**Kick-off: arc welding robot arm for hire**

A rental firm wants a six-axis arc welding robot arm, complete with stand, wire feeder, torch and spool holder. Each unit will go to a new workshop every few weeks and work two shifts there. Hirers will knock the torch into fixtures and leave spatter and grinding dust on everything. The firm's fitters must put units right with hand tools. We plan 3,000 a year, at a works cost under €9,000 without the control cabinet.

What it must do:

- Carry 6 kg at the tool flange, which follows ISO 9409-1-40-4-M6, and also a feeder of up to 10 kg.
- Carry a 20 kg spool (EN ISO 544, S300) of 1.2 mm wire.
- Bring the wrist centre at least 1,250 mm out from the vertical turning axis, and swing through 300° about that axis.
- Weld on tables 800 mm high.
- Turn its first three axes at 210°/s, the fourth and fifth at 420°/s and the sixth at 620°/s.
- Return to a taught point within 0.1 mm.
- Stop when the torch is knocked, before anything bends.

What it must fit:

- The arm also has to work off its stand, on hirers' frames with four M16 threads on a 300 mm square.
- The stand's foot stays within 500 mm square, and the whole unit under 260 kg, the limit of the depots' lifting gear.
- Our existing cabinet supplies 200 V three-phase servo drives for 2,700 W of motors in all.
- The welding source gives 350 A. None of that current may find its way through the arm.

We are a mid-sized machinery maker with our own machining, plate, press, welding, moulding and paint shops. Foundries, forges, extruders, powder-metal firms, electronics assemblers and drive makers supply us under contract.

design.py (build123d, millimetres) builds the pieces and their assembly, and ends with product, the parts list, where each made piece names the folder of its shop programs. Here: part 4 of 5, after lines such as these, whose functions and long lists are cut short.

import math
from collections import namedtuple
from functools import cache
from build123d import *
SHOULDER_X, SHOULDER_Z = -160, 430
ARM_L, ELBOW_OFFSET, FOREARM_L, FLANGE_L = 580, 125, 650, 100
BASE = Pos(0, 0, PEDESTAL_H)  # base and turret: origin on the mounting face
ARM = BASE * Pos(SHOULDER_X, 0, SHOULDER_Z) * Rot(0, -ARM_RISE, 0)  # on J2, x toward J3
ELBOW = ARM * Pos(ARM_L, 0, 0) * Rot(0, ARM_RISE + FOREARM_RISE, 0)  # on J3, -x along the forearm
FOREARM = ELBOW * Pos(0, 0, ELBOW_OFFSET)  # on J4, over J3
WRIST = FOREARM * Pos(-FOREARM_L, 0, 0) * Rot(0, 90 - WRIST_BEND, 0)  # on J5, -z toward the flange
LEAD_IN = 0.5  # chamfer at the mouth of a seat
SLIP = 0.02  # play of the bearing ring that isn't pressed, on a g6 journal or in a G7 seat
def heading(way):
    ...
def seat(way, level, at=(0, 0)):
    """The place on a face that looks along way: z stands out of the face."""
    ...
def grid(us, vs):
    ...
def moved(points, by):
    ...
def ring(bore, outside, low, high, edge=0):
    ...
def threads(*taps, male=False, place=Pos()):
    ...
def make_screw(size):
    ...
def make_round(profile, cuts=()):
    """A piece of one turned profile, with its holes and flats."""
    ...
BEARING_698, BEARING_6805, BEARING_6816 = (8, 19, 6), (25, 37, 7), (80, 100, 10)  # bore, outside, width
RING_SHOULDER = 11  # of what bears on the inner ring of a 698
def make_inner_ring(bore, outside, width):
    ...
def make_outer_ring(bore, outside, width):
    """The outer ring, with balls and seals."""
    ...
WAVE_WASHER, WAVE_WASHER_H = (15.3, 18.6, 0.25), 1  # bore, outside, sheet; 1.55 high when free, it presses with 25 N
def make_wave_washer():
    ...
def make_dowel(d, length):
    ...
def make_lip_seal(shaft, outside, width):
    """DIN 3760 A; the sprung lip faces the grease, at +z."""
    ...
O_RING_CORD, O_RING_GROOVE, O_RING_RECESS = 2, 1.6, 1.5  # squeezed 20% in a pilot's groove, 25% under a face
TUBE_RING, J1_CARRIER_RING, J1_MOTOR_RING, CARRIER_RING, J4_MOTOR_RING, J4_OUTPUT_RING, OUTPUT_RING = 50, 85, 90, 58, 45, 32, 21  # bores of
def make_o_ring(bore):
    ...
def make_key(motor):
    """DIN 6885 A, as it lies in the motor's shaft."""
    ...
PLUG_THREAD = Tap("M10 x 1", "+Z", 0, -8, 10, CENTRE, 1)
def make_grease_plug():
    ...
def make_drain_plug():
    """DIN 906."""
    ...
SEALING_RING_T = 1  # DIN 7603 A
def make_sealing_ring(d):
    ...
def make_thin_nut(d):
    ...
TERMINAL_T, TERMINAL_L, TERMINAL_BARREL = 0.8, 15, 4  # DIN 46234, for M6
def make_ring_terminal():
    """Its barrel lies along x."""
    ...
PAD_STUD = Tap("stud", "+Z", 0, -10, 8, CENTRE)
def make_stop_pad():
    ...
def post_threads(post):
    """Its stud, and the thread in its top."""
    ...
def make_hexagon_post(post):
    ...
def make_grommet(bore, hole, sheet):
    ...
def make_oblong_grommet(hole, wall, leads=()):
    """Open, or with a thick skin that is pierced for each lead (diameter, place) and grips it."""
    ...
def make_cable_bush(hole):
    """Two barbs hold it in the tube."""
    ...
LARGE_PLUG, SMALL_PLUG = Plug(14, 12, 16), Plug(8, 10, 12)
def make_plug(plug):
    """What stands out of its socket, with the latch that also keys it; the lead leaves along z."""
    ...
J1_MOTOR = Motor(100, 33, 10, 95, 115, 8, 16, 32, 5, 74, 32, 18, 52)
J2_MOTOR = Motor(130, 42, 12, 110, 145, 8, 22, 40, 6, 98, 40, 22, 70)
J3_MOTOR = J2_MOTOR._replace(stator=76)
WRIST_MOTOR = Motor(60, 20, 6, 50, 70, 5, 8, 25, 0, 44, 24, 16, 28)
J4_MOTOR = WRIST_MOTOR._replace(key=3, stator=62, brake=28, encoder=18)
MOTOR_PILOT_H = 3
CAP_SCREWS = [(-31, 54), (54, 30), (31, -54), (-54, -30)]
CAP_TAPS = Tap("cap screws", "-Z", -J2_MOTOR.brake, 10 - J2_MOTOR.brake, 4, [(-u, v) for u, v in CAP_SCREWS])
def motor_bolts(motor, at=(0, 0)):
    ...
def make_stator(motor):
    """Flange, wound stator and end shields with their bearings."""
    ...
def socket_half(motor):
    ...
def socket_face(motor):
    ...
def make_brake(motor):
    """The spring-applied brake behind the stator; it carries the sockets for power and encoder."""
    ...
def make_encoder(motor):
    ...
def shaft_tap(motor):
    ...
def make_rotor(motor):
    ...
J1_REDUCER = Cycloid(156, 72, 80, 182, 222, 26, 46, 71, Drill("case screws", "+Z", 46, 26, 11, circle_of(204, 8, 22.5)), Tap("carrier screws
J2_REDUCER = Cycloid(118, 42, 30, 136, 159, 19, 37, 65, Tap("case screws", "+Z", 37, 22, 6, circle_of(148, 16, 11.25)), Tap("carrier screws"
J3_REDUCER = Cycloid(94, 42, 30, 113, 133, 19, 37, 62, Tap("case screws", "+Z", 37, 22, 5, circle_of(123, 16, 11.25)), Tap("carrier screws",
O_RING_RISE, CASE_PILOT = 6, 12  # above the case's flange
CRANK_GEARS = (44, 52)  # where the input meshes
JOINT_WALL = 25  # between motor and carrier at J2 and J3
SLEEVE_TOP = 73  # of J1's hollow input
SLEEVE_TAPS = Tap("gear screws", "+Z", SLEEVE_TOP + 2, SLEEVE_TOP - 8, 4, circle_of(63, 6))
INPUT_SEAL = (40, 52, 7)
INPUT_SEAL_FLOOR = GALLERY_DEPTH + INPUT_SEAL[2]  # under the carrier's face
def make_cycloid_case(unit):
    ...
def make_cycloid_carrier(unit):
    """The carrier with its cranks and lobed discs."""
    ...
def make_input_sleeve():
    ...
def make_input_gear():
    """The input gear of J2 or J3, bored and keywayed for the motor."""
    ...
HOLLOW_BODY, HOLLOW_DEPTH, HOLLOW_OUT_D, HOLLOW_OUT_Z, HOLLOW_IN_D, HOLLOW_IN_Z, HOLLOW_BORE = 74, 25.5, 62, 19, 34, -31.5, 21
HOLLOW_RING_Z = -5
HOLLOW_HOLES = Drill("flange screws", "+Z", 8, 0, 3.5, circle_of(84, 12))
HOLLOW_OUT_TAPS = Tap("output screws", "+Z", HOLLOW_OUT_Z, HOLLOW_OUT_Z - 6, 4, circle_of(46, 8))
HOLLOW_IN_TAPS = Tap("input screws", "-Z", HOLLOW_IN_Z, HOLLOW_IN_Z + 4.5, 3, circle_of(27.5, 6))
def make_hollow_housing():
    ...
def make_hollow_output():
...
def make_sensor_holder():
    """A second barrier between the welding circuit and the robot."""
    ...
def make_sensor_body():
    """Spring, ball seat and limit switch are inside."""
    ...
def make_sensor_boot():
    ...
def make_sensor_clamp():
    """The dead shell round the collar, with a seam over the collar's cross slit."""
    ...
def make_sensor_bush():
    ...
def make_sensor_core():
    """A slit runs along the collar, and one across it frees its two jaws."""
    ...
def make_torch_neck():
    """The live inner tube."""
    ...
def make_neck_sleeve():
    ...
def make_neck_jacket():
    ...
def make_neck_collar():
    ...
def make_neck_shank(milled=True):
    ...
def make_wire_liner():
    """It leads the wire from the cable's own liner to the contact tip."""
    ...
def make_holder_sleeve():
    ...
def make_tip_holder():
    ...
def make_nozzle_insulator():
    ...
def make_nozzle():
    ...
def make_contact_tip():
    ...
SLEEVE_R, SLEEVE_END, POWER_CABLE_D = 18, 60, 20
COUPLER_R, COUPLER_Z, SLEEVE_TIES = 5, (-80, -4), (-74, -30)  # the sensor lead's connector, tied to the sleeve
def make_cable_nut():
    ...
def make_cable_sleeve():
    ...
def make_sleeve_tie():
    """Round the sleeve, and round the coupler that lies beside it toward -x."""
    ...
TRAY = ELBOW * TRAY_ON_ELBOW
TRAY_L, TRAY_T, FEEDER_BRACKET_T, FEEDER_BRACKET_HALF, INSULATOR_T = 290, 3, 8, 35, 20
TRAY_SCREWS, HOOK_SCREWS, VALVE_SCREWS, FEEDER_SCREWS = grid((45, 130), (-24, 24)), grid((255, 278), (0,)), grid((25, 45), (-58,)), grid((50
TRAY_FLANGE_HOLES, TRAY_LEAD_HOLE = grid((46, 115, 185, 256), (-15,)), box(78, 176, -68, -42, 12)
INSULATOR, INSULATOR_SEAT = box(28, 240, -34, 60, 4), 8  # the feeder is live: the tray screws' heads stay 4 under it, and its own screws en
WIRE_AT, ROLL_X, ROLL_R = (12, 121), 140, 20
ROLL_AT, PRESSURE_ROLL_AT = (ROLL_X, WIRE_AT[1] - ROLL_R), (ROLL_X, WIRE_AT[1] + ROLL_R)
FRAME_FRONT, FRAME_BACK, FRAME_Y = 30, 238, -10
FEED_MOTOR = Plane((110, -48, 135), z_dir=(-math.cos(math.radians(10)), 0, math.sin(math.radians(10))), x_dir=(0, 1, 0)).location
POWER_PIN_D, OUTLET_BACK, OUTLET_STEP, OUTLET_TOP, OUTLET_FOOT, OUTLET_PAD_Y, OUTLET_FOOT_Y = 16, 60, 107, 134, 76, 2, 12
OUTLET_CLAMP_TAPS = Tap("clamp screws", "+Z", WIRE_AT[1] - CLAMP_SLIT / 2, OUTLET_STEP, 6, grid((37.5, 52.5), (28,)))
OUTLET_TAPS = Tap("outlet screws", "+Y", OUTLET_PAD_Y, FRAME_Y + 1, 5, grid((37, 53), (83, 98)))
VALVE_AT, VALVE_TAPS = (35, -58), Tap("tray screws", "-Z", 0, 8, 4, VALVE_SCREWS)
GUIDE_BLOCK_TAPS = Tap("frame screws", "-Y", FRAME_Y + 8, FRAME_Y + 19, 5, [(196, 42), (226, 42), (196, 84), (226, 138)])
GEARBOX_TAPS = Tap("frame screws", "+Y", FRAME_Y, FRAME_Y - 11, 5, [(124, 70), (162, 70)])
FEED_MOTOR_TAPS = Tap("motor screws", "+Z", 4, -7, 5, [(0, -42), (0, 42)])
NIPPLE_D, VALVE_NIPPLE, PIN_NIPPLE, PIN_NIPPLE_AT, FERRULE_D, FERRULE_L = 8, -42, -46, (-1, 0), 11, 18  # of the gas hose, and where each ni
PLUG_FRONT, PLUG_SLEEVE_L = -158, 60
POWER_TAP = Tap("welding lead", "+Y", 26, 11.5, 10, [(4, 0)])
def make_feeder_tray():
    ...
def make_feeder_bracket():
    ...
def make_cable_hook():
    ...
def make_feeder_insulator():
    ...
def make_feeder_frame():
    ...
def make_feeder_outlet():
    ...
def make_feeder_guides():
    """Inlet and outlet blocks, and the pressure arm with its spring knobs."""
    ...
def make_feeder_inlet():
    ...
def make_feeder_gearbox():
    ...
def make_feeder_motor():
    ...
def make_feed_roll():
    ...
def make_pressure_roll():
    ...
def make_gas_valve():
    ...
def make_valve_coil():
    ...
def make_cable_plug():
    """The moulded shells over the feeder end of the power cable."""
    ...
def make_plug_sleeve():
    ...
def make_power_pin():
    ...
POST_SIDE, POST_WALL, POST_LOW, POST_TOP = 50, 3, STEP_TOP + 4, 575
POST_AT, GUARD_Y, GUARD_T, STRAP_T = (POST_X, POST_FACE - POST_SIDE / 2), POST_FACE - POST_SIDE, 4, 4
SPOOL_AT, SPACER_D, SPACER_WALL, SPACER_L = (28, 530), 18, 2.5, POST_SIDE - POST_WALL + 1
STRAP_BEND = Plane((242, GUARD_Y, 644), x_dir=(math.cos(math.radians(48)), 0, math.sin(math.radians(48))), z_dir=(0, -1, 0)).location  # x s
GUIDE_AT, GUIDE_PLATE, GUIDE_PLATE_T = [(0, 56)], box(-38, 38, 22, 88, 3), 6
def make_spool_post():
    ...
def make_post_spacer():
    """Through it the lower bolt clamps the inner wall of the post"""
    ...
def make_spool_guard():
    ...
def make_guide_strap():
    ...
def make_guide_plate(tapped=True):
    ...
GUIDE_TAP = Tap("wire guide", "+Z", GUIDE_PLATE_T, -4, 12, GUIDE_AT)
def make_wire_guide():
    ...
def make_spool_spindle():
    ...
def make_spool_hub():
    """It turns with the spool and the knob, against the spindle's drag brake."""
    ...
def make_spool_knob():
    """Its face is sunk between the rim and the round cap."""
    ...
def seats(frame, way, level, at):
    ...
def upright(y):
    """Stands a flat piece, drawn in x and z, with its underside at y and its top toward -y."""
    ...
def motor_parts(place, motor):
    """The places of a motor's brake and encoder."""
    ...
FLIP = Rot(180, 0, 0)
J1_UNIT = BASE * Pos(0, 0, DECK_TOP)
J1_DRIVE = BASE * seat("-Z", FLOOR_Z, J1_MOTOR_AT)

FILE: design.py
J1_ROTOR = J1_DRIVE * Rot(0, 0, 180 / J1_PINION_TEETH)
J2_UNIT = BASE * seat("+Y", J2_CARRIER_Y, J2_AT)
J2_CASE = ARM * seat("+Y", J2_CARRIER_Y)
J2_DRIVE = BASE * seat("+Y", J2_MOTOR_Y, J2_AT) * Rot(0, 0, 180)
J3_UNIT = ELBOW * seat("+Y", J3_CARRIER_Y)
J3_CASE = ARM * seat("+Y", J3_CARRIER_Y, J3_AT)
J3_DRIVE = ELBOW * seat("+Y", J3_MOTOR_Y) * Rot(0, 0, 90)
J4_UNIT = FOREARM * seat("-X", J4_SEAT)
J4_DRIVE = ELBOW * seat("-X", J4_MOTOR_X, J4_MOTOR_AT)
J4_GEAR_PLACE = FOREARM * seat("+X", J4_SEAT - HOLLOW_IN_Z)
J4_ROTOR = J4_DRIVE * Rot(0, 0, 180 / J4_PINION_TEETH - J4_MOTOR_TURN * (1 + J4_GEAR_TEETH / J4_PINION_TEETH))
J5_UNIT = WRIST * seat("+Y", J5_SEAT)
J5_SIDE, J6_SIDE = FOREARM * seat("+Y", 0, J5_AT), FOREARM * seat("-Y", 0, J5_AT)
J5_DRIVE, J6_DRIVE = FOREARM * seat("+Y", PLATE_SEAT, J5_MOTOR_AT), FOREARM * seat("-Y", -PLATE_SEAT, J6_MOTOR_AT)
J6_UNIT = WRIST * seat("-Z", J6_SEAT)
J6_CROSS, J6_DOWN = WRIST * seat("-Y", 0) * Rot(0, 0, 180 / MITRE_TEETH), WRIST * seat("-Z", 0)
BUSHES = [J5_SIDE, J6_SIDE, J6_DOWN]
WRIST_DRIVES = [J5_DRIVE * Rot(0, 0, 90), J6_DRIVE * Rot(0, 0, 90)]
MOTOR_PULLEYS = [p * Pos(0, 0, CHEEK_WEB - PLATE_SEAT) for p in (J5_DRIVE, J6_DRIVE)]
SHAFT_PULLEYS = [p * Pos(0, 0, CHEEK_WEB) for p in (J5_SIDE, J6_CROSS)]
SHAFT_BEARINGS = [p * Pos(0, 0, z) for p, inner in zip(BUSHES, (J5_BEARING, GEAR_BEARING, GEAR_BEARING)) for z in (inner, END_BEARING)]
MITRE_GEARS = [J6_CROSS, J6_DOWN]
HUB_ENDS = [p * Pos(0, 0, PULLEY_WEB) for p in SHAFT_PULLEYS] + [p * seat("-Z", MITRE_TOE) for p in MITRE_GEARS]
CHEEK_BEARING = J6_SIDE * Pos(0, 0, WRIST_HALF - BEARING_6805[2])
CAPS = [motor_parts(p, m)[1] * Rot(0, 180, 0) for p, m in ((J2_DRIVE, J2_MOTOR), (J3_DRIVE, J3_MOTOR))]
BELT_COVERS = [FOREARM * seat(way, heading(way).Y * FORK_HALF) for way in ("-Y", "+Y")]
PANEL = BASE * seat("+X", BOX_END)
BOARD = BASE * seat("+X", BOARD_X, BOARD_AT)
UNDER_LID = BASE * Pos(0, 0, LID_Z + COVER_T - STANDOFF_L)
TORCH = WRIST * Pos(TORCH_X, 0, 0)
TIP = TORCH * TORCH_END_PLACE
HOLDER_DOWELS = [p for frame, holes in ((WRIST, BRACKET_DOWELS), (TORCH, SENSOR_DOWELS)) for p in seats(frame, holes.way, holes.floor, holes.at)]
STRAP_TOP = BASE * STRAP_BEND * seat("+X", 0)
SPOOL = BASE * seat("-Y", GUARD_Y - GUARD_T, SPOOL_AT)
GREASE_PORTS = [p for y, at in ARM_PLUGS for p in seats(ARM, "+Y", y, at)] + [BASE * seat("+Z", FLOOR_Z, J1_PLUG_AT)]
INPUT_GEAR_ENDS = [p * Pos(0, 0, CRANK_GEARS[1]) for p in (J2_UNIT, J3_UNIT)]
EARTH_POSTS = [p * Rot(0, 0, 180) for p in seats(BASE, "+X", BOARD_X, BASE_EARTH) + seats(ARM, "+Y", EARTH_SEAT, ARM_EARTH)]
FEEDER_OUTLET = TRAY * Pos(0, *WIRE_AT)
FERRULES = [TRAY * seat("+X", VALVE_NIPPLE, (VALVE_AT[1], 16)), FEEDER_OUTLET * seat("+Z", PIN_NIPPLE, PIN_NIPPLE_AT)]
GENERATOR_ENDS = [J5_SIDE * seat("-Z", J5_SEAT - FLAT_DEPTH), J6_UNIT]
TAPER_PLUGS = [BASE * seat("+Y", DRAIN_PLUG_Y, GREASE_WAY_AT), ELBOW * seat("-Y", -J4_R - 3, J4_PLUG_AT), *[WRIST * seat("-X", port.top - 1, port.at[0]) for port in WRIST_PORTS],
               BASE * J2_DRAIN, ELBOW * J3_DRAIN, ELBOW * J4_VENT * Pos(0, 0, -1.5)]
TUBE_BUSHES = [BASE * seat("-Z", TUBE_FOOT), BASE * seat("+Z", TUBE_TOP)]
MOTOR_PLUGS = {  # power and brake, then encoder
    "J1": seats(BASE, "+Y", socket_face(J1_MOTOR), grid((96, 79), (J1_LEAD_Z,))),
    "J2": [p * Rot(0, 0, 180) for p in seats(BASE, "+X", SHOULDER_X + socket_half(J2_MOTOR), [(-90.5, 359), (-105.5, 359)])],
    "J3": [p * Rot(0, 0, -90) for p in seats(ELBOW, "+Y", J3_MOTOR_Y - J3_MOTOR.stator - 4, [(71, 7.5), (71, -7.5)])],
    "J4": [p * Rot(0, 0, 180) for p in seats(ELBOW, "+Y", J4_MOTOR_AT[0] + socket_half(J4_MOTOR), [(23, 174), (14.5, 174)])],
}
BLOCK_PLUGS = {k: ELBOW * BLOCK_PLACE * seat("-Y", -BLOCK_W, (trunk.at, 12)) * Rot(0, 0, 180) for k, trunk in TRUNKS.items()}  # their latches face the cover
COUPLER = TORCH * Pos(-SLEEVE_R - COUPLER_R, 0, 0)
ARCH = [((-671, 2, -51), (1, 0.4, 7.3)), ((-664, 5, -7), (1, 0.3, 4.5)), ((-550, 12, 133), (1, 0, 0.32)), ((-512, 12, 142), (1, 0, 0.13)), ((-378, 12, 138), (1, 0, -0.12))]  # the torch cable at its ties, and its heading there

# Cap screws are class 12.9 and bolts 8.8. All go in with medium thread locker, but for the installer's earth and power bolts.
SCREWS = {  # name: size, places
    "Base bolt": ("ISO4762 M16x40", seats(BASE, "+Z", WASHER_SEAT + 3, BASE_BOLTS)),
    "Lid screw": ("ISO4762 M4x10", seats(BASE, "+Z", LID_Z + COVER_T, LID_SCREWS)),
    "Panel screw": ("ISO4762 M4x10", seats(PANEL, "+Z", PANEL_T, PANEL_SCREWS)),
    "Socket screw": ("ISO4762 M3x6", seats(PANEL, "+Z", PANEL_T + 3, SOCKET_SCREWS)),
    "Board screw": ("ISO4762 M3x8", seats(BASE, "+X", BOARD_X + BOARD_T, BOARD_POSTS)),
    "Battery screw": ("ISO4762 M3x6", seats(UNDER_LID, "-Z", -BOARD_T, BATTERY_POSTS)),
    "Earth bolt": ("ISO4017 M10x12", seats(BASE, "-Y", 2 - BOX_HALF, EARTH_BOLT)),
    "Earth screw": ("ISO4762 M6x10", [p * Pos(0, 0, TERMINAL_T) for p in EARTH_POSTS]),
    "Tube screw": ("ISO4762 M5x12", seats(BASE, "-Z", TUBE_FOOT, TUBE_SCREWS)),
    "J1 carrier screw": ("ISO4762 M10x30", seats(BASE, "-Z", DECK_LOW, J1_REDUCER.carrier_taps.at)),
    "J1 case screw": ("ISO4762 M10x35", seats(J1_UNIT, "-Z", J1_REDUCER.low, J1_REDUCER.case_taps.at)),
    "Centre gear screw": ("ISO4762 M4x12", seats(J1_UNIT, "+Z", SLEEVE_TOP + 7, SLEEVE_TAPS.at)),
    "J1 pinion screw": ("ISO4026 M5x5", seats(J1_ROTOR, "+X", 15, J1_PINION_TAP.at)),
    "J1 motor screw": ("ISO4762 M8x20", seats(J1_DRIVE, "-Z", -J1_MOTOR.flange, motor_bolts(J1_MOTOR))),
    "Lead clamp screw": ("ISO4762 M6x30", seats(BASE, "+Z", J1_LEAD_Z + LEAD_CLAMP_H / 2, [LEAD_POST_AT])),
    "J1 stop screw": ("ISO4762 M8x30", seats(BASE, "-Z", STOP_SEAT - STOP_T, STOP_SCREWS)),
    "Turret cover screw": ("ISO4762 M5x12", seats(BASE, "+Z", TURRET_TOP + TOP_COVER_T, TOP_SCREWS)),
    "Eye hole bolt": ("ISO4017 M10x20", seats(BASE, "+Z", TURRET_TOP + TOP_COVER_T + 2, EYE_BOLTS)),
    "Side cover screw": ("ISO4762 M5x8", seats(BASE, "+Y", SIDE_FACE + COVER_T, SIDE_SCREWS)),
    "Crest screw": ("ISO7380 M4x6", seats(BASE, "+Z", CREST_SEAT, CREST_TAPS.at)),
    "Rating plate screw": ("ISO4762 M3x6", seats(BASE, "-Y", NAME_FACE - 1, NAME_SCREWS)),
    "Post bolt": ("ISO4017 M12x65", seats(BASE, "-Y", POST_FACE - POST_WALL - SPACER_L, [(POST_X, POST_BOLT_Z)])),
    "Post screw": ("ISO4762 M12x20", seats(BASE, "-Y", POST_FACE - POST_WALL, [(POST_X, POST_SCREW_Z)])),
    "Spool axle screw": ("ISO4762 M10x25", seats(BASE, "+Y", GUARD_Y, [SPOOL_AT])),
    "J2 carrier screw": ("ISO4762 M10x25", seats(J2_UNIT, "-Z", -10, J2_REDUCER.carrier_taps.at)),
    "Input gear screw": ("ISO4762 M6x50", [p * Pos(0, 0, SEALING_RING_T) for p in INPUT_GEAR_ENDS]),
    "J2 motor screw": ("ISO4762 M8x25", seats(J2_DRIVE, "-Z", -J2_MOTOR.flange, motor_bolts(J2_MOTOR))),
    "J2 cap screw": ("ISO4762 M4x30", seats(CAPS[0], "+Z", CAP_SHOULDER, CAP_SCREWS)),
    "J2 case screw": ("ISO4762 M6x30", seats(ARM, "+Y", J2_SCREW_Y, J2_REDUCER.case_taps.at)),

    "J3 case screw": ("ISO4762 M5x30", seats(ARM, "+Y", J3_SCREW_Y, moved(J3_REDUCER.case_taps.at, J3_AT))),
    "Clip screw": ("ISO4762 M4x10", seats(ARM, "+Y", ARM_FACE + COVER_T, CLIP_SCREWS)),
    "Arm cover screw": ("ISO4762 M4x10", seats(ARM, "+Y", ARM_FACE + COVER_T, ARM_COVER_SCREWS)),
    "J3 carrier screw": ("ISO4762 M8x25", seats(J3_UNIT, "-Z", -12, J3_REDUCER.carrier_taps.at)),
    "J3 motor screw": ("ISO4762 M8x25", seats(J3_DRIVE, "-Z", -J3_MOTOR.flange, motor_bolts(J3_MOTOR))),
    "J3 cap screw": ("ISO4762 M4x30", seats(CAPS[1], "+Z", CAP_SHOULDER, CAP_SCREWS)),
    "Elbow cover screw": ("ISO4762 M4x10", seats(ELBOW, "+Y", JUNCTION_FACE + COVER_T, JUNCTION_SCREWS)),
    "Block screw": ("ISO4762 M4x40", seats(ELBOW, "+Y", BLOCK_Y + BLOCK_H, BLOCK_TAPS.at)),
    "J4 reducer screw": ("ISO4762 M3x16", seats(J4_UNIT, "+Z", HOLLOW_HOLES.top, HOLLOW_HOLES.at)),
    "J4 motor screw": ("ISO4762 M5x12", seats(J4_DRIVE, "-Z", -WRIST_MOTOR.flange, motor_bolts(WRIST_MOTOR))),
    "J4 gear screw": ("ISO4762 M3x10", seats(J4_GEAR_PLACE, "+Z", J4_GEAR_FACE, HOLLOW_IN_TAPS.at)),
    "J4 pinion screw": ("ISO4026 M4x5", seats(J4_ROTOR, "+X", J4_KEY_TOP + 5, J4_PINION_TAP.at)),
    "Feeder bracket screw": ("ISO4762 M8x20", seats(ELBOW, "+Z", FEEDER_PAD_Z + FEEDER_BRACKET_T, BRACKET_SCREWS)),
    "Tray screw": ("ISO4762 M6x20", seats(TRAY, "+Z", INSULATOR_SEAT + 1.6, TRAY_SCREWS)),
    "Hook screw": ("ISO4762 M5x8", seats(TRAY, "+Z", 0, HOOK_SCREWS)),
    "Valve screw": ("ISO4762 M4x10", seats(TRAY, "-Z", -TRAY_T, VALVE_SCREWS)),
    "Feeder screw": ("ISO4762 M6x20", seats(TRAY, "+Z", INSULATOR_T + 7, FEEDER_SCREWS)),
    "Guide block screw": ("ISO4762 M5x16", seats(TRAY, "-Y", FRAME_Y, GUIDE_BLOCK_TAPS.at)),
    "Gearbox screw": ("ISO4762 M5x16", seats(TRAY, "+Y", FRAME_Y + 8, GEARBOX_TAPS.at)),
    "Feed motor screw": ("ISO4762 M5x16", seats(TRAY * FEED_MOTOR, "+Z", 12, FEED_MOTOR_TAPS.at)),
    "Outlet screw": ("ISO4762 M5x20", seats(TRAY, "+Y", OUTLET_FOOT_Y, OUTLET_TAPS.at)),
    "Outlet clamp screw": ("ISO4762 M6x25", seats(TRAY, "+Z", OUTLET_TOP, OUTLET_CLAMP_TAPS.at)),
    "Power bolt": ("ISO4017 M10x12", seats(FEEDER_OUTLET, "+Y", POWER_TAP.top, POWER_TAP.at)),
    "Neck screw": ("ISO4762 M4x20", seats(FOREARM, "-X", NECK_WEB - LINER_FLANGE, HOLLOW_OUT_TAPS.at)),
    "Wrist socket screw": ("ISO4762 M4x35", seats(FOREARM, "+Z", SOCKET_TOP, SOCKET_POSTS)),
    "Hatch screw": ("ISO4762 M4x8", [FOREARM * turn * Pos(HATCH_MID, 0, HATCH_R + HATCH_T) for turn in HATCH_TURNS]),
    "Fork screw": ("ISO4762 M5x16", seats(FOREARM, "-X", FORK_SEAT, FORK_SCREWS)),
    "Belt cover screw": ("ISO4762 M4x10", [p for cover in BELT_COVERS for p in seats(cover, "+Z", 3, COVER_SCREWS)]),
    "J5 motor screw": ("ISO4762 M5x12", seats(J5_DRIVE, "-Z", -WRIST_MOTOR.flange, motor_bolts(WRIST_MOTOR))),
    "J6 motor screw": ("ISO4762 M5x12", seats(J6_DRIVE, "-Z", -WRIST_MOTOR.flange, motor_bolts(WRIST_MOTOR))),
    "J5 plate screw": ("ISO4762 M4x12", seats(J5_DRIVE, "+Z", MOTOR_PLATE_T, PLATE_SCREWS)),
    "J6 plate screw": ("ISO4762 M4x12", seats(J6_DRIVE, "+Z", MOTOR_PLATE_T, PLATE_SCREWS)),
    "J5 output screw": ("ISO4762 M4x16", seats(J5_SIDE, "+Z", BUSH_FACE, FLAT_OUT_TAPS.at)),
    "Cheek bush screw": ("ISO4762 M4x8", seats(J6_SIDE, "+Z", BUSH_FACE, FLAT_OUT_TAPS.at)),
    "Wrist bush screw": ("ISO4762 M4x8", seats(J6_DOWN, "+Z", BUSH_FACE, FLAT_OUT_TAPS.at)),
    "J5 reducer screw": ("ISO4762 M3x12", seats(J5_UNIT, "+Z", FLAT_HOLES.top, FLAT_HOLES.at)),
    "J6 reducer screw": ("ISO4762 M3x16", seats(WRIST, "-Z", RING_SCREW_Z, FLAT_HOLES.at)),
    "Wrist lug screw": ("ISO4762 M4x6", seats(WRIST, "-Y", WRIST_LUG_SEAT, WRIST_LUG_SCREW)),
    "Pulley screw": ("ISO4762 M3x10", [p * seat("-Y", HUB_SEAT, PULLEY_TAP.at[0]) for p in MOTOR_PULLEYS]),
    "Hub screw": ("ISO7380 M4x10", [p * Pos(0, 0, END_WASHER_T) for p in HUB_ENDS]),
    "Generator screw": ("ISO4762 M4x10", [p * Pos(0, 0, END_WASHER_T) for p in GENERATOR_ENDS]),
    "Flange screw": ("ISO4762 M4x12", seats(WRIST, "-Z", 5 - FLANGE_L, FLANGE_SCREWS)),
    "Tool screw": ("ISO4762 M6x35", seats(WRIST, "-Z", MOUNT_LOW, TOOL_SCREWS)),
    "Tongue screw": ("ISO4762 M6x16", seats(WRIST, "-Z", MOUNT_LOW, TONGUE_SCREWS)),
    "Holder screw": ("ISO4762 M6x20", seats(WRIST, "+X", HOLDER_SEAT, HOLDER_SCREWS)),
    "Sensor screw": ("ISO4762 M5x20", seats(WRIST, "+X", HOLDER_X + 12, SENSOR_SCREWS)),
    "Torch neck screw": ("ISO4762 M4x12", seats(TORCH, "-Y", CLAMP_SEAT, CLAMP_TAP.at)),
}


def screws(name):
    size, places = SCREWS[name]
    return [place * make_screw(size) for place in places]


def copies(piece, places):
    return [place * piece for place in places]


def pilot_ring(place, d, level):
    """An O-ring in the groove of a pilot."""
    return place * Pos(0, 0, level) * make_o_ring(d - O_RING_GROOVE - O_RING_CORD)


def o_ring(place, unit):
    return pilot_ring(place, unit.body, unit.high + O_RING_RISE)


def face_ring(place, bore):
    """An O-ring in its recess, under the face at that place."""
    return place * Pos(0, 0, -O_RING_RECESS / 2) * make_o_ring(bore)


if __name__ == "__main__":
    assembly = Compound(children=[
        Pos(0, 0, 0) * make_pedestal_foot(),  # Pedestal foot-1
        Pos(0, 0, 0) * make_pedestal_column(),  # Pedestal column-1
        BASE * Pos(0, 0, -PLATE_T) * make_pedestal_top(),  # Pedestal top-1
        BASE * make_base(),  # Base-1
        *copies(make_round(ring(17, 30, 0, 3)), seats(BASE, "+Z", WASHER_SEAT, BASE_BOLTS)),  # Base washer
        BASE * Pos(0, 0, LID_Z) * make_box_lid(),  # Box lid-1
        *copies(make_standoff(), seats(BASE, "-Z", LID_Z + COVER_T, BATTERY_POSTS)),  # Standoff
        BOARD * make_backup_board(),  # Backup board-1
        UNDER_LID * Pos(BATTERY_AT) * FLIP * make_battery_pack(),  # Battery pack-1
        PANEL * make_connector_panel(),  # Connector panel-1
        PANEL * seat("+Z", PANEL_T, MAIN_SOCKETS[0]) * make_main_socket(),  # Main socket-1
        PANEL * seat("+Z", PANEL_T, MAIN_SOCKETS[1]) * make_main_socket(signal=True),  # Signal socket-1
        PANEL * seat("+Z", PANEL_T, ROUND_SOCKETS[1]) * make_round_socket(10, [0]),  # Round socket-1
        PANEL * seat("+Z", PANEL_T, ROUND_SOCKETS[0]) * make_round_socket(4, [60, 200]),  # Sensor socket-1
        PANEL * seat("+Z", PANEL_T, GAS_INLET[0]) * make_gas_inlet(),  # Gas inlet-1
        BASE * make_cable_tube(),  # Cable tube-1
        *copies(make_cable_bush(TUBE_BORE), TUBE_BUSHES),  # Tube bush
        face_ring(BASE * seat("-Z", DECK_LOW), TUBE_RING),  # Tube flange seal-1
        face_ring(J1_UNIT, J1_CARRIER_RING),  # J1 carrier seal-1
        *copies(make_drain_plug(), TAPER_PLUGS),  # Drain plug
        BASE * seat("+X", RELIEF_X) * make_strain_relief(),  # Strain relief-1
        *copies(make_ring_terminal(), EARTH_POSTS),  # Earth terminal
        J1_UNIT * make_cycloid_carrier(J1_REDUCER),  # J1 carrier-1
        J1_UNIT * make_cycloid_case(J1_REDUCER),  # J1 case-1
        J1_UNIT * make_input_sleeve(),  # J1 input sleeve-1
        o_ring(J1_UNIT, J1_REDUCER),  # J1 case seal-1
        J1_UNIT * Pos(0, 0, SLEEVE_TOP) * make_centre_gear(),  # Centre gear-1
        BASE * make_turret(),  # Turret-1
        BASE * seat("-Z", GEAR_ROOF + TUBE_SEAL[2]) * make_lip_seal(*TUBE_SEAL),  # Tube seal-1
        face_ring(J1_DRIVE * Pos(0, 0, MOTOR_PILOT_H) * FLIP, J1_MOTOR_RING),  # J1 motor seal-1
        J1_DRIVE * make_stator(J1_MOTOR),  # J1 stator-1
        motor_parts(J1_DRIVE, J1_MOTOR)[0] * make_brake(J1_MOTOR),  # J1 brake-1
        motor_parts(J1_DRIVE, J1_MOTOR)[1] * make_encoder(J1_MOTOR),  # J1 encoder-1
        J1_ROTOR * make_rotor(J1_MOTOR),  # J1 rotor-1
        J1_ROTOR * make_key(J1_MOTOR),  # J1 key-1
        J1_ROTOR * make_j1_pinion(),  # J1 pinion-1
        BASE * Pos(0, 0, STOP_SEAT - STOP_T) * make_j1_stop(),  # J1 stop-1
        BASE * seat("+Z", FLOOR_Z, LEAD_POST_AT) * make_hexagon_post(LEAD_POST),  # Lead post-1
        BASE * make_lead_clamp(),  # Lead clamp-1
        BASE * Pos(0, 0, TURRET_TOP) * make_turret_cover(),  # Turret cover-1
        BASE * Pos(0, 0, TURRET_TOP + TOP_COVER_T) * make_oblong_grommet(J2_LEAD_HOLE, TOP_COVER_T, [(LANES[k].d, p) for k, p in J2_LEADS.items()]),  # Grommet-1
        *copies(make_round(ring(10.5, 20, 0, 2)), seats(BASE, "+Z", TURRET_TOP + TOP_COVER_T, EYE_BOLTS)),  # Eye hole washer
        BASE * upright(SIDE_FACE + COVER_T) * make_turret_side_cover(),  # Turret side cover-1
        BASE * seat("+Y", SIDE_FACE + COVER_T, SIDE_PLUG_AT) * make_grommet(0, SIDE_PLUG_D, COVER_T),  # Side cover plug-1
        BASE * upright(NAME_FACE) * make_rating_plate(),  # Rating plate-1
        J2_UNIT * make_cycloid_carrier(J2_REDUCER),  # J2 carrier-1
        J2_CASE * make_cycloid_case(J2_REDUCER),  # J2 case-1
        o_ring(J2_CASE, J2_REDUCER),  # J2 case seal-1
        J2_DRIVE * Pos(0, 0, JOINT_WALL) * make_input_gear(),  # J2 input gear-1
        J2_DRIVE * make_stator(J2_MOTOR),  # J2 stator-1
        motor_parts(J2_DRIVE, J2_MOTOR)[0] * make_brake(J2_MOTOR),  # J2 brake-1
        motor_parts(J2_DRIVE, J2_MOTOR)[1] * make_encoder(J2_MOTOR),  # J2 encoder-1
        J2_DRIVE * make_rotor(J2_MOTOR),  # J2 rotor-1
        *copies(make_key(J2_MOTOR), [J2_DRIVE, J3_DRIVE]),  # Motor key
        *copies(make_lip_seal(*INPUT_SEAL), [p * Pos(0, 0, -INPUT_SEAL_FLOOR) for p in (J2_UNIT, J3_UNIT)]),  # Input seal
        *[face_ring(p, CARRIER_RING) for p in (J2_UNIT, J3_UNIT)],  # Carrier seal
        *copies(make_sealing_ring(6), INPUT_GEAR_ENDS),  # Screw sealing ring
        *copies(make_motor_cap(), CAPS),  # Motor cap
        ARM * make_lower_arm(),  # Lower arm-1
        ARM * upright(ARM_FACE + COVER_T) * make_arm_cover(),  # Arm cover-1
        *copies(make_conduit_clip(), [ARM * Pos(x, 0, 0) for x in CLIP_X]),  # Conduit clip
        *copies(make_grommet(CONDUIT_D, CONDUIT_HOLE, MOUTH_WALL), [BASE * CONDUIT_MOUTH, ELBOW * ELBOW_MOUTH]),  # Conduit grommet
        *copies(make_stop_pad(), [ARM * seat(*pad) for pad in STOP_PADS]),  # Stop pad
        *copies(make_sealing_ring(10), GREASE_PORTS),  # Plug sealing ring
        *copies(make_grease_plug(), [p * Pos(0, 0, SEALING_RING_T) for p in GREASE_PORTS]),  # Grease plug
        J3_UNIT * make_cycloid_carrier(J3_REDUCER),  # J3 carrier-1
        J3_CASE * make_cycloid_case(J3_REDUCER),  # J3 case-1
        o_ring(J3_CASE, J3_REDUCER),  # J3 case seal-1
        J3_DRIVE * Pos(0, 0, JOINT_WALL) * make_input_gear(),  # J3 input gear-1
        J3_DRIVE * make_stator(J3_MOTOR),  # J3 stator-1
        motor_parts(J3_DRIVE, J3_MOTOR)[0] * make_brake(J3_MOTOR),  # J3 brake-1
        motor_parts(J3_DRIVE, J3_MOTOR)[1] * make_encoder(J3_MOTOR),  # J3 encoder-1
        J3_DRIVE * make_rotor(J3_MOTOR),  # J3 rotor-1
        ELBOW * make_elbow_housing(),  # Elbow housing-1
        ELBOW * upright(JUNCTION_FACE + COVER_T) * make_elbow_cover(),  # Elbow cover-1
        ELBOW * upright(JUNCTION_IN) * make_oblong_grommet(LEAD_WINDOW, JUNCTION_WALL, BRANCHES.values()),  # Window grommet-1
        ELBOW * BLOCK_PLACE * make_junction_block(),  # Junction block-1
        BLOCK_PLUGS[5] * make_plug(TRUNKS[5].plug),  # Block power plug-1
        BLOCK_PLUGS[6] * make_plug(TRUNKS[6].plug),  # Block encoder plug-1
        BLOCK_PLUGS[7] * make_plug(TRUNKS[7].plug),  # Block feeder plug-1
        BLOCK_PLUGS[8] * make_plug(TRUNKS[8].plug),  # Block sensor plug-1
        *copies(make_plug(LARGE_PLUG), MOTOR_PLUGS["J1"]),  # J1 plug
        *copies(make_plug(LARGE_PLUG), MOTOR_PLUGS["J2"]),  # J2 plug
        *copies(make_plug(LARGE_PLUG), MOTOR_PLUGS["J3"]),  # J3 plug
        *copies(make_plug(SMALL_PLUG), MOTOR_PLUGS["J4"]),  # J4 plug
        *copies(make_hexagon_post(SOCKET_POST), seats(FOREARM, "+Z", POST_SEAT, SOCKET_POSTS)),  # Socket post
        FOREARM * make_wrist_lead_socket(),  # Wrist lead socket-1
        FOREARM * make_wrist_lead_grip(),  # Wrist lead grip-1
        *copies(make_plug(SMALL_PLUG), seats(FOREARM, "-Y", SOCKET_FACE, NECK_PLUGS.values())),  # Wrist lead plug
        J4_UNIT * make_hollow_housing(),  # J4 reducer housing-1
        J4_UNIT * make_hollow_output(),  # J4 reducer output-1
        J4_UNIT * make_hollow_input(),  # J4 reducer input-1
        pilot_ring(J4_UNIT, HOLLOW_BODY, HOLLOW_RING_Z),  # J4 reducer seal-1
        face_ring(FOREARM * seat("+X", J4_OUTPUT_X), J4_OUTPUT_RING),  # J4 output seal-1
        face_ring(FOREARM * seat("-X", NECK_WEB), LINER_D),  # Liner flange seal-1
        face_ring(J4_DRIVE * Pos(0, 0, MOTOR_PILOT_H) * FLIP, J4_MOTOR_RING),  # J4 motor seal-1
        J4_GEAR_PLACE * make_j4_gear(),  # J4 gear-1
        J4_ROTOR * make_key(J4_MOTOR),  # J4 key-1
        J4_ROTOR * make_j4_pinion(),  # J4 pinion-1
        J4_DRIVE * make_stator(J4_MOTOR),  # J4 stator-1
        motor_parts(J4_DRIVE, J4_MOTOR)[0] * make_brake(J4_MOTOR),  # J4 brake-1
        motor_parts(J4_DRIVE, J4_MOTOR)[1] * make_encoder(J4_MOTOR),  # J4 encoder-1
        J4_ROTOR * make_rotor(J4_MOTOR),  # J4 rotor-1
        FOREARM * seat("+X", J4_SEAM) * make_inner_ring(*BEARING_6816),  # Neck bearing inner-1
        FOREARM * seat("+X", J4_SEAM) * make_outer_ring(*BEARING_6816),  # Neck bearing outer-1
        *copies(make_stator(WRIST_MOTOR), WRIST_DRIVES),  # Wrist stator
        *copies(make_brake(WRIST_MOTOR), [motor_parts(p, WRIST_MOTOR)[0] for p in WRIST_DRIVES]),  # Wrist brake
        *copies(make_encoder(WRIST_MOTOR), [motor_parts(p, WRIST_MOTOR)[1] for p in WRIST_DRIVES]),  # Wrist encoder
        *copies(make_rotor(WRIST_MOTOR), [J5_DRIVE, J6_DRIVE]),  # Wrist rotor
        FOREARM * seat("-X", J4_MOTOR_X) * make_lip_seal(*LINER_SEAL),  # Liner seal-1
        FOREARM * seat("+X", NECK_WEB) * make_j4_liner(),  # J4 liner-1
        *copies(make_cable_bush(16), [FOREARM * seat("-X", NECK_WEB - LINER_FLANGE), FOREARM * seat("+X", J4_MOTOR_X)]),  # Liner bush
        FOREARM * make_forearm_neck(),  # Forearm neck-1
        FOREARM * make_hatch(),  # Hatch-1
        FOREARM * make_forearm_fork(),  # Forearm fork-1
        *copies(make_belt_cover(), BELT_COVERS),  # Belt cover
        *copies(make_motor_plate(), [J5_DRIVE, J6_DRIVE]),  # Motor plate
        *copies(make_motor_pulley(), MOTOR_PULLEYS),  # Motor pulley
        SHAFT_PULLEYS[1] * make_pulley(SMALL_PULLEY),  # Small pulley-1
        SHAFT_PULLEYS[0] * make_pulley(LARGE_PULLEY),  # Large pulley-1
        J5_SIDE * Pos(0, 0, CHEEK_WEB + PULLEY_MID) * make_belt(J5_BELT, LARGE_PULLEY, SMALL_PULLEY),  # J5 belt-1
        J6_SIDE * Pos(0, 0, CHEEK_WEB + PULLEY_MID) * make_belt(J6_BELT, SMALL_PULLEY, SMALL_PULLEY),  # J6 belt-1
        J5_SIDE * make_bearing_bush(),  # Bearing bush-1
        *copies(make_mitre_bush(), BUSHES[1:]),  # Mitre bush

        *copies(make_wave_washer(), [p * Pos(0, 0, END_BEARING - WAVE_WASHER_H) for p in BUSHES]),  # Wave washer
        J5_SIDE * make_bearing_spacer(),  # Bearing spacer-1
        *copies(make_inner_ring(*BEARING_698), SHAFT_BEARINGS),  # Shaft bearing inner
        *copies(make_outer_ring(*BEARING_698), SHAFT_BEARINGS),  # Shaft bearing outer
        CHEEK_BEARING * make_inner_ring(*BEARING_6805),  # Cheek bearing inner-1
        CHEEK_BEARING * make_outer_ring(*BEARING_6805),  # Cheek bearing outer-1
        J5_SIDE * make_j5_shaft(),  # J5 shaft-1
        J6_CROSS * make_mitre_shaft(),  # Mitre shaft-1
        J6_DOWN * make_j6_shaft(),  # J6 shaft-1
        J6_DOWN * make_generator_spacer(),  # Generator spacer-1
        *copies(make_round(ring(4.3, 12, 0, END_WASHER_T)), GENERATOR_ENDS),  # Generator washer
        *copies(make_mitre_gear(), MITRE_GEARS),  # Mitre gear
        *copies(make_round(ring(8.1, RING_SHOULDER, MITRE_BACK, GEAR_BEARING)), MITRE_GEARS),  # Mesh shim
        *copies(make_round(ring(4.3, 10, 0, END_WASHER_T)), HUB_ENDS),  # Hub washer
        WRIST * make_wrist_body(),  # Wrist body-1
        *copies(make_flat_housing(), [J5_UNIT, J6_UNIT]),  # Wrist reducer housing
        *copies(make_flat_output(), [J5_SIDE * Pos(0, 0, J5_SEAT), J6_UNIT * Rot(0, 0, FLAT_DOWEL_TURN)]),  # Wrist reducer output
        *[pilot_ring(p, FLAT_BODY, FLAT_RING_Z) for p in (J5_UNIT, J6_UNIT)],  # Wrist reducer seal
        *[face_ring(p * Pos(0, 0, FLAT_PILOT_FLOOR + O_RING_RECESS), OUTPUT_RING) for p in (J5_UNIT, J6_UNIT)],  # Output seal
        WRIST * Pos(0, 0, SEAL_FLOOR) * make_lip_seal(*FLANGE_SEAL),  # Flange seal-1
        *copies(make_wave_generator(), [J5_SIDE * Pos(0, 0, J5_SEAT), J6_UNIT]),  # Wave generator
        WRIST * make_wrist_ring(),  # Wrist ring-1
        WRIST * make_tool_flange(),  # Tool flange-1
        WRIST * seat("+Z", FLANGE_BACK + DIAMOND_L - DOWEL_L, TOOL_DOWEL[0]) * make_tool_dowel(),  # Tool dowel-1
        WRIST * make_tool_mount(),  # Tool mount-1
        WRIST * make_torch_bracket(),  # Torch bracket-1
        WRIST * make_sensor_holder(),  # Sensor holder-1
        *copies(make_dowel(HOLDER_DOWEL_D, 2 * HOLDER_DOWEL_IN), HOLDER_DOWELS),  # Holder dowel
        *copies(make_round(ring(*(t.d for t in INSERT_THREADS), -INSERT_L, 0, -LEAD_IN)), seats(WRIST, "+X", BRACKET_X, HOLDER_SCREWS)),  # Holder insert
        TORCH * make_sensor_body(),  # Shock sensor body-1
        TORCH * make_sensor_boot(),  # Shock sensor boot-1
        TORCH * make_sensor_clamp(),  # Shock sensor clamp-1
        TORCH * make_sensor_bush(),  # Shock sensor bush-1
        TORCH * make_sensor_core(),  # Shock sensor core-1
        COUPLER * make_round(ring(0, 2 * COUPLER_R, *COUPLER_Z, 2)),  # Sensor coupler-1
        *copies(make_sleeve_tie(), [TORCH * Pos(0, 0, z) for z in SLEEVE_TIES]),  # Sleeve tie
        TORCH * make_torch_neck(),  # Torch neck-1
        TORCH * make_neck_shank(),  # Neck shank-1
        pilot_ring(TORCH, SHANK_NOSE_D, SHANK_RING_Z),  # Shank seal-1
        TORCH * make_neck_sleeve(),  # Neck sleeve-1
        TORCH * make_neck_jacket(),  # Neck jacket-1
        *copies(make_neck_collar(), [TORCH * seat("-Z", CLAMP_LOW), TIP]),  # Neck collar
        TIP * make_holder_sleeve(),  # Holder sleeve-1
        TORCH * make_wire_liner(),  # Torch liner-1
        TIP * make_tip_holder(),  # Tip holder-1
        TIP * make_contact_tip(),  # Contact tip-1
        TIP * make_nozzle_insulator(),  # Nozzle insulator-1
        TIP * make_nozzle(),  # Nozzle-1
        TORCH * make_cable_nut(),  # Cable nut-1
        TORCH * make_cable_sleeve(),  # Cable sleeve-1
        ELBOW * make_feeder_bracket(),  # Feeder bracket-1
        TRAY * make_feeder_tray(),  # Feeder tray-1
        TRAY * make_oblong_grommet(TRAY_LEAD_HOLE, TRAY_T),  # Tray grommet-1
        TRAY * make_cable_hook(),  # Cable hook-1
        TRAY * make_feeder_insulator(),  # Feeder insulator-1
        *copies(make_round(ring(6.4, 12, 0, 1.6)), seats(TRAY, "+Z", INSULATOR_SEAT, TRAY_SCREWS)),  # Tray washer
        TRAY * make_feeder_frame(),  # Feeder frame-1
        TRAY * make_feeder_outlet(),  # Feeder outlet-1
        TRAY * make_feeder_guides(),  # Feeder guides-1
        TRAY * seat("+X", FRAME_BACK, WIRE_AT) * make_feeder_inlet(),  # Feeder inlet-1
        TRAY * make_feeder_gearbox(),  # Feeder gearbox-1
        TRAY * FEED_MOTOR * make_feeder_motor(),  # Feeder motor-1
        TRAY * seat("+Y", WIRE_AT[0], ROLL_AT) * make_feed_roll(),  # Feed roll-1
        TRAY * seat("+Y", WIRE_AT[0], PRESSURE_ROLL_AT) * make_pressure_roll(),  # Pressure roll-1
        TRAY * make_gas_valve(),  # Gas valve-1
        TRAY * Pos(VALVE_AT) * make_valve_coil(),  # Valve coil-1
        FEEDER_OUTLET * make_power_pin(),  # Power pin-1
        *copies(make_round(ring(NIPPLE_D, FERRULE_D, 0, FERRULE_L, -LEAD_IN)), FERRULES),  # Hose ferrule
        FEEDER_OUTLET * make_cable_plug(),  # Cable plug-1
        FEEDER_OUTLET * seat("-X", PLUG_FRONT) * make_plug_sleeve(),  # Plug sleeve-1
        BASE * make_spool_post(),  # Spool post-1
        BASE * seat("-Y", POST_FACE - POST_WALL, (POST_X, POST_BOLT_Z)) * make_post_spacer(),  # Post spacer-1
        BASE * upright(GUARD_Y) * make_spool_guard(),  # Spool guard-1
        BASE * STRAP_BEND * make_guide_strap(),  # Guide strap-1
        STRAP_TOP * make_guide_plate(),  # Guide plate-1
        STRAP_TOP * seat("-Z", -STRAP_T, GUIDE_AT[0]) * make_wire_guide(),  # Wire guide-1
        STRAP_TOP * seat("+Z", GUIDE_PLATE_T, GUIDE_AT[0]) * make_thin_nut(GUIDE_TAP.d),  # Guide nut-1
        SPOOL * make_spool_spindle(),  # Spool spindle-1
        SPOOL * make_spool_hub(),  # Spool hub-1
        SPOOL * make_spool_knob(),  # Spool knob-1
        *screws("Base bolt"),  # Base bolt
        *screws("Lid screw"),  # Lid screw
        *screws("Panel screw"),  # Panel screw
        *screws("Socket screw"),  # Socket screw
        *screws("Board screw"),  # Board screw
        *screws("Battery screw"),  # Battery screw
        *screws("Earth bolt"),  # Earth bolt
        *screws("Earth screw"),  # Earth screw
        *screws("Tube screw"),  # Tube screw
        *screws("J1 carrier screw"),  # J1 carrier screw
        *screws("J1 case screw"),  # J1 case screw
        *screws("Centre gear screw"),  # Centre gear screw
        *screws("J1 pinion screw"),  # J1 pinion screw
        *screws("J1 motor screw"),  # J1 motor screw
        *screws("Lead clamp screw"),  # Lead clamp screw
        *screws("Crest screw"),  # Crest screw
        *screws("Wrist lug screw"),  # Wrist lug screw
        *screws("J1 stop screw"),  # J1 stop screw
        *screws("Turret cover screw"),  # Turret cover screw
        *screws("Eye hole bolt"),  # Eye hole bolt
        *screws("Side cover screw"),  # Side cover screw
        *screws("Rating plate screw"),  # Rating plate screw
        *screws("Post bolt"),  # Post bolt
        *screws("Post screw"),  # Post screw
        *screws("Spool axle screw"),  # Spool axle screw
        *screws("J2 carrier screw"),  # J2 carrier screw
        *screws("Input gear screw"),  # Input gear screw
        *screws("J2 motor screw"),  # J2 motor screw
        *screws("J2 cap screw"),  # J2 cap screw
        *screws("J2 case screw"),  # J2 case screw
        *screws("J3 case screw"),  # J3 case screw
        *screws("Clip screw"),  # Clip screw
        *screws("Arm cover screw"),  # Arm cover screw
        *screws("J3 carrier screw"),  # J3 carrier screw
        *screws("J3 motor screw"),  # J3 motor screw
        *screws("J3 cap screw"),  # J3 cap screw
        *screws("Elbow cover screw"),  # Elbow cover screw
        *screws("Block screw"),  # Block screw
        *screws("J4 reducer screw"),  # J4 reducer screw
        *screws("J4 motor screw"),  # J4 motor screw
        *screws("J4 gear screw"),  # J4 gear screw
        *screws("J4 pinion screw"),  # J4 pinion screw
        *screws("Feeder bracket screw"),  # Feeder bracket screw
        *screws("Tray screw"),  # Tray screw
        *screws("Hook screw"),  # Hook screw
        *screws("Valve screw"),  # Valve screw
        *screws("Feeder screw"),  # Feeder screw
        *screws("Guide block screw"),  # Guide block screw
        *screws("Gearbox screw"),  # Gearbox screw
        *screws("Feed motor screw"),  # Feed motor screw
        *screws("Outlet screw"),  # Outlet screw
        *screws("Outlet clamp screw"),  # Outlet clamp screw
        *screws("Power bolt"),  # Power bolt
        *screws("Neck screw"),  # Neck screw
        *screws("Wrist socket screw"),  # Wrist socket screw
        *screws("Hatch screw"),  # Hatch screw
        *screws("Fork screw"),  # Fork screw
        *screws("Belt cover screw"),  # Belt cover screw
        *screws("J5 motor screw"),  # J5 motor screw
        *screws("J6 motor screw"),  # J6 motor screw
        *screws("J5 plate screw"),  # J5 plate screw
        *screws("J6 plate screw"),  # J6 plate screw
        *screws("J5 output screw"),  # J5 output screw
        *screws("Cheek bush screw"),  # Cheek bush screw
        *screws("Wrist bush screw"),  # Wrist bush screw
        *screws("J5 reducer screw"),  # J5 reducer screw
        *screws("J6 reducer screw"),  # J6 reducer screw
        *screws("Pulley screw"),  # Pulley screw
        *screws("Hub screw"),  # Hub screw
        *screws("Generator screw"),  # Generator screw
        *screws("Flange screw"),  # Flange screw
        *screws("Tool screw"),  # Tool screw
        *screws("Tongue screw"),  # Tongue screw
        *screws("Holder screw"),  # Holder screw
        *screws("Sensor screw"),  # Sensor screw
        *screws("Torch neck screw"),  # Torch neck screw
    ])

    # ------------------------------------------------------------ pieces
    IVORY, BLUE, RUST, BLACK = "#e9e3cb paint", "#1f5575 paint", "#96683f paint", "black paint"
    STEEL, SHEET, A356, GEAR_STEEL, ALLOY = "mild steel S235", "steel DC01", "aluminium A356", "case-hardening steel 16MnCr5", "aluminium 6061-T6"
    S355 = "structural steel S355"
    MADE = {  # the foundry treats A356 to T6 and relieves the iron before machining; neither is a step of its own here
        "Pedestal foot": (STEEL, BLUE), "Pedestal column": (STEEL, BLUE), "Pedestal top": (STEEL, BLUE),
        "Base": ("cast iron", IVORY), "Box lid": (SHEET, IVORY), "Connector panel": (SHEET, BLACK), "Backup board": ("FR4", "green"),
        "Cable tube": ("steel C45", "blackened steel"), "Centre gear": (GEAR_STEEL, "steel"), "J1 pinion": (GEAR_STEEL, "steel"), "J1 stop": (STEEL, "blackened steel"),
        "Turret": ("ductile iron", IVORY), "Turret cover": ("aluminium A380", IVORY), "Turret side cover": (SHEET, IVORY), "Rating plate": ("aluminium 5052-H32", "aluminium"),
        "Motor cap": ("PC-ABS V0", "#1d1f24 plastic"), "Lower arm": (A356, IVORY), "Arm cover": ("aluminium 5052-H32", IVORY),
        "Elbow housing": (A356, IVORY), "Elbow cover": ("aluminium 5052-H32", IVORY), "J4 gear": (GEAR_STEEL, "steel"), "J4 pinion": (GEAR_STEEL, "steel"), "J4 liner": (ALLOY, "aluminium"),
        "Forearm neck": (A356, IVORY), "Hatch": ("aluminium 5052-H32", IVORY), "Forearm fork": (A356, IVORY), "Belt cover": ("aluminium A380", IVORY), "Motor plate": (STEEL, "zinc steel"),
        "Bearing bush": ("steel C45", "steel"), "J5 shaft": ("alloy steel 42CrMo4", "steel"), "Mitre shaft": ("alloy steel 42CrMo4", "steel"),
        "J6 shaft": ("alloy steel 42CrMo4", "steel"), "Generator spacer": ("steel C45", "steel"), "Mitre bush": ("steel C45", "steel"), "Bearing spacer": ("steel C45", "steel"),
        "Wrist body": (A356, IVORY), "Wrist ring": (ALLOY, "#2b2d31 paint"), "Tool flange": ("steel C45", "blackened steel"),
        "Tool mount": (ALLOY, "#77797c paint"), "Torch bracket": (ALLOY, "#25272b paint"), "Sensor holder": ("phenolic laminate", "black plastic"),
        "Torch neck": ("copper", "copper"), "Neck shank": ("brass C360", "brass"), "Neck jacket": ("stainless steel 304", "stainless steel"), "Neck collar": ("PTFE", "white plastic"),
        "Holder sleeve": ("phenolic laminate", "#8a6a3e plastic"), "Tip holder": ("brass C360", "brass"), "Nozzle": ("copper", "copper"),
        "Feeder bracket": (S355, IVORY), "Feeder tray": (S355, IVORY), "Cable hook": (S355, IVORY), "Feeder insulator": ("phenolic laminate", "#cdbf9f plastic"),
        "Spool post": (STEEL, RUST), "Post spacer": (STEEL, "zinc steel"), "Spool guard": (STEEL, "#6f4a33 paint"), "Guide strap": (STEEL, "#b08a63 paint"), "Guide plate": (STEEL, "#6f4a33 paint"),
    }
    pieces = {name: {"folder": name.lower().replace(" ", "_"), "material": material, "finish": finish} for name, (material, finish) in MADE.items()}
    pieces["Tip holder"]["threads"] = threads(*HOLDER_THREADS, male=True) + threads(TIP_TAP)
    pieces["Torch neck"]["threads"] = threads(TORCH_TAP, place=TORCH_END_PLACE)
    pieces |= {name: {"bought": size, "finish": "zinc steel" if "bolt" in name else "blackened steel"} for name, (size, _) in SCREWS.items()}
    pieces |= {"Base washer": {"bought": "ISO7089 M16"}, "Tray washer": {"bought": "ISO7089 M6"}, "Standoff": {"bought": "STANDOFF M3x8"}}
    pieces |= {"Guide nut": {"bought": "ISO4035 M12"}, "Eye hole washer": {"bought": "ISO7089 M10"}, "Holder dowel": {"bought": f"ISO2338 {HOLDER_DOWEL_D}x{2 * HOLDER_DOWEL_IN}"}}
    pieces |= {f"{name} {part}": {"bought": size} for name, size in (("Shaft bearing", "BEARING 698"), ("Cheek bearing", "BEARING 6805")) for part in ("inner", "outer")}

    def buy(name, *parts):
        """One bought unit."""
        for piece, material, finish, grams, *tapped in parts:
            pieces[piece] = {"bought": name, "material": material, "finish": finish, "grams": grams} | ({"threads": tapped[0]} if tapped else {})

    for axis, rating, grams in (("J1", "750 W, 2.4 N m", (2300, 800, 200, 900)), ("J2", "1000 W at 2000 rpm, 4.8 N m, 0.58 N m/A", (4200, 1500, 200, 1800)), ("J3", "550 W at 2000 rpm, 2.6 N m, 0.58 N m/A", (3200, 1500, 200, 1400)),
                                ("J4", "200 W, 0.64 N m", (760, 380, 80, 240)), ("Wrist", "100 W, 0.32 N m", (560, 300, 80, 160))):
        buy(f"AC servo motor 200 V {rating}, to {6000 if axis in ('J4', 'Wrist') else 4500} rpm, with shaft seal, 24 V holding brake and 17-bit absolute encoder",
            (f"{axis} stator", "steel", BLACK, grams[0]), (f"{axis} brake", "steel", "aluminium" if axis in ("J4", "Wrist") else BLACK, grams[1], *[threads(CAP_TAPS)] * (axis in ("J2", "J3"))),
            (f"{axis} encoder", "PBT-GF30", "black plastic", grams[2]), (f"{axis} rotor", "steel", "steel", grams[3], *[threads(shaft_tap(J2_MOTOR))] * (axis in ("J2", "J3"))),
            *[(f"{axis} plug", "PBT-GF30", "black plastic", 2 if axis == "J4" else 5)] * (axis in MOTOR_PLUGS))
    buy("cycloidal reducer, hollow, size 50C, 32.54 to 1, 490 N m, with main bearings and lip seal",
        ("J1 case", "bearing steel", "steel", 4100), ("J1 carrier", "bearing steel", "steel", 9000, threads(J1_REDUCER.carrier_taps)), ("J1 input sleeve", "alloy steel", "steel", 700, threads(SLEEVE_TAPS)))
    for axis, unit, name, grams in (("J2", J2_REDUCER, "42N, 126 to 1, 465 N m at 10 rpm", (2100, 4200, 400)), ("J3", J3_REDUCER, "25N, 126 to 1, 277 N m at 10 rpm", (1600, 2200, 400))):
        buy(f"cycloidal reducer, size {name}, with main bearings and lip seal", (f"{axis} case", "bearing steel", "steel", grams[0], threads(unit.case_taps)),
            (f"{axis} carrier", "bearing steel", "steel", grams[1], threads(unit.carrier_taps)), (f"{axis} input gear", "alloy steel", "steel", grams[2]))
    buy("strain wave reducer, hollow unit 20, 50 to 1, 25 N m, bore 21, with crossed roller bearing and its seal", ("J4 reducer housing", "alloy steel", "steel", 938),
        ("J4 reducer output", "bearing steel", "steel", 276, threads(HOLLOW_OUT_TAPS)), ("J4 reducer input", "alloy steel", "steel", 120, threads(HOLLOW_IN_TAPS)))
    buy("strain wave reducer, flat unit 17, 50 to 1, 16 N m, with crossed roller bearing and its seal", ("Wrist reducer housing", "alloy steel", "steel", 380),
        ("Wrist reducer output", "bearing steel", "steel", 140, threads(FLAT_OUT_TAPS)), ("Wave generator", "bearing steel", "steel", 80))
    for piece, (shaft, outside, width), grams in (("Tube seal", TUBE_SEAL, 37), ("Input seal", INPUT_SEAL, 14), ("Liner seal", LINER_SEAL, 5), ("Flange seal", FLANGE_SEAL, 4)):
        rubber = "FKM" if piece == "Input seal" else "NBR"  # the input gears of J2 and J3 turn too fast for nitrile
        buy(f"rotary shaft seal {shaft} x {outside} x {width}, type A, {rubber.lower()}", (piece, f"rubber {rubber}", "black rubber", grams))
    for axis, unit in (("J1", J1_REDUCER), ("J2", J2_REDUCER), ("J3", J3_REDUCER)):
        buy(f"O-ring {unit.body - 4} x {O_RING_CORD}, NBR 70", (f"{axis} case seal", "rubber NBR", "black rubber", 2))
    for piece, bore in (("Tube flange seal", TUBE_RING), ("J1 carrier seal", J1_CARRIER_RING), ("J1 motor seal", J1_MOTOR_RING), ("Carrier seal", CARRIER_RING),
                        ("J4 motor seal", J4_MOTOR_RING), ("J4 reducer seal", HOLLOW_BODY - 4), ("J4 output seal", J4_OUTPUT_RING), ("Liner flange seal", LINER_D),
                        ("Output seal", OUTPUT_RING), ("Wrist reducer seal", FLAT_BODY - 4), ("Shank seal", SHANK_NOSE_D - 4)):
        buy(f"O-ring {bore} x {O_RING_CORD}, NBR 70", (piece, "rubber NBR", "black rubber", round(bore / 80, 1)))
    for piece, d, grams in (("Screw sealing ring", 6, 0.4), ("Plug sealing ring", 10, 0.6)):
        buy(f"flat sealing ring DIN 7603 {d} x {d + 4} x {SEALING_RING_T}, copper, for M{d}", (piece, "copper", "copper", grams))
    buy("deep groove ball bearing 6816 2RS, 80 x 100 x 10", ("Neck bearing inner", "bearing steel", "steel", 55), ("Neck bearing outer", "bearing steel", "steel", 100))
    buy(f"diamond locating pin {DOWEL_D} x {DOWEL_L}, hardened and ground, dowel shank m6, relieved head {DOWEL_D - SLIP} x {DIAMOND_L}", ("Tool dowel", "steel", "steel", 5))
    buy("parallel key DIN6885 A 3 x 3 x 14", ("J4 key", "steel C45", "steel", 1))
    buy("parallel key DIN6885 A 5 x 5 x 20", ("J1 key", "steel C45", "steel", 4))
    buy("parallel key DIN6885 A 6 x 6 x 20", ("Motor key", "steel C45", "steel", 5))
    buy("screw plug DIN908 M10x1", ("Grease plug", "steel", "zinc steel", 7, threads(PLUG_THREAD, male=True)))
    buy("taper screw plug DIN906 M10x1, steel, hexagon socket 5", ("Drain plug", "steel", "blackened steel", 4, threads(PLUG_THREAD, male=True)))
    buy("crimp ring terminal M6, bare, 1.5-2.5 mm2", ("Earth terminal", "copper", "tin", 1))
    buy("urethane buffer 30 x 18 with M8 stud", ("Stop pad", "TPU", "#b8561c plastic", 22, threads(PAD_STUD, male=True)))
    buy(f"crimp ferrule {FERRULE_D} x {FERRULE_L} for gas hose", ("Hose ferrule", "aluminium", "aluminium", 2))
    buy("oblong rubber grommet 42 x 22, 3 mm panel, split, pierced for each lead", ("Grommet", "rubber", "black rubber", 7))
    buy("blind rubber grommet 20 x 2", ("Side cover plug", "rubber", "#b08a4a plastic", 3))
    buy("heavy washer DIN7349 M4, 12 x 1.6, hardened steel", ("Generator washer", "steel", "blackened steel", 1.2))
    buy("rubber grommet 28.5 x 35 x 9, gripping", ("Conduit grommet", "rubber", "black rubber", 5))
    buy("oblong rubber grommet 98 x 26, 3 mm panel", ("Tray grommet", "rubber", "black rubber", 6))
    buy("oblong rubber grommet 90 x 15, 7 mm wall, split, pierced for each lead", ("Window grommet", "rubber", "black rubber", 15))
    buy("rubber strain relief block 93 x 22 x 10, split, pierced for each lead", ("Strain relief", "rubber", "black rubber", 20))
    buy("barbed cable bush 14 x 16 x 8, split, push-in", ("Liner bush", "TPE", "black plastic", 0.6))
    buy("barbed cable bush 42 x 44 x 8, split, push-in", ("Tube bush", "TPE", "black plastic", 2))
    TRUNK_PLUGS = {"Block power plug": 14, "Block encoder plug": 9, "Block feeder plug": 7, "Block sensor plug": 4}  # grams
    buy("spring terminal block, four tiers of 17, 250 V 16 A, with coded plugs of 18, 24, 12 and 4 poles", ("Junction block", "PA6", "#8a8d90 plastic", 130),
        *[(piece, "PA6", "#3f8a4c plastic", grams) for piece, grams in TRUNK_PLUGS.items()])
    buy("socket block, 4 x 6 poles, 250 V 5 A, with cable grip and four coded plugs", ("Wrist lead socket", "PA6", "white plastic", 20), ("Wrist lead grip", "rubber", "black rubber", 5), ("Wrist lead plug", "PA6", "white plastic", 1.5))
    for piece, post, grams in (("Socket post", SOCKET_POST, 17), ("Lead post", LEAD_POST, 57)):
        stud, tap = post_threads(post)
        buy(f"hexagon spacer M{post.d} x {post.length}, male-female, brass", (piece, "brass", "brass", grams, threads(stud, male=True) + threads(tap)))
    buy("twin cable clamp 8 and 5, split, for M6", ("Lead clamp", "PP", "black plastic", 7))
    buy("in-line connector, 2 poles, 24 V, keyed, in a glass sleeve", ("Sensor coupler", "PA6", "#ddd6c2 plastic", 7))
    buy("cable tie 4 x 200", ("Sleeve tie", "PA6", "black plastic", 0.8))
    buy("rubber clamp block for 28.5 mm conduit, split, push-in", ("Conduit clip", "rubber", "black rubber", 34))
    for piece, teeth, grams in (("Small pulley", SMALL_PULLEY, 8), ("Large pulley", LARGE_PULLEY, 16)):
        buy(f"timing pulley HTD 3M, {teeth} teeth, 6 mm belt, D bore 8, counterbored", (piece, "aluminium 6061", "aluminium", grams))
    buy(f"timing pulley HTD 3M, {SMALL_PULLEY} teeth, 6 mm belt, bore 8, with clamping hub", ("Motor pulley", "aluminium 6061", "aluminium", 17, threads(PULLEY_TAP)))
    for piece, teeth in (("J5 belt", J5_BELT), ("J6 belt", J6_BELT)):
        buy(f"timing belt HTD 3M, 6 wide, endless, {teeth * BELT_PITCH} long", (piece, "rubber", "black rubber", teeth // 20))
        pieces[piece]["flexible"] = True
    buy("mitre gear, module 1, 20 teeth, D bore 8, hardened", ("Mitre gear", "steel C45", "steel", 16))
    buy(f"shim ring 8 x {RING_SHOULDER}, hardened, from a set of 0.7 to 1.3", ("Mesh shim", "steel", "steel", 0.3))
    buy(f"plain washer M4, 10 x {END_WASHER_T}, hardened steel", ("Hub washer", "steel", "blackened steel", 0.8))
    buy("wave spring washer for bearing 626, 18.6 x 15.3 x 0.25, 25 N", ("Wave washer", "spring steel", "bright steel", 0.17))  # a 698 has the same outside
    buy("rectangular panel connector, 21 poles, 250 V 25 A, keyed, shell earthed", ("Main socket", "aluminium", "#8a8d90 paint", 110))
    buy("rectangular panel connector, 40 poles, 50 V 3 A, keyed, shell earthed", ("Signal socket", "aluminium", "#8a8d90 paint", 110))
    buy("circular panel connector, shell 20, 10 poles, 10 A, keyed", ("Round socket", "aluminium", "aluminium", 35))
    buy("circular panel connector, shell 20, 4 poles, 5 A, two keys", ("Sensor socket", "aluminium", "aluminium", 35))
    buy("push-in bulkhead gas fitting M10x1, 6 mm tube", ("Gas inlet", "brass", "chrome", 25, threads(PLUG_THREAD, male=True)))
    buy("encoder battery pack 3.6 V, three ER14505 primary cells, with fuse, lead and keyed plug", ("Battery pack", "ABS", "black plastic", 70))
    buy("torch shock sensor with 24 V limit switch", ("Shock sensor body", "aluminium", "aluminium", 340, threads(SENSOR_TAPS)),
        ("Shock sensor boot", "PA6", "black plastic", 220), ("Shock sensor clamp", "stainless steel", "stainless steel", 45),
        ("Shock sensor bush", "phenolic laminate", "#8a6a3e plastic", 50), ("Shock sensor core", "brass", "brass", 460, threads(CABLE_THREAD, CLAMP_TAP)))
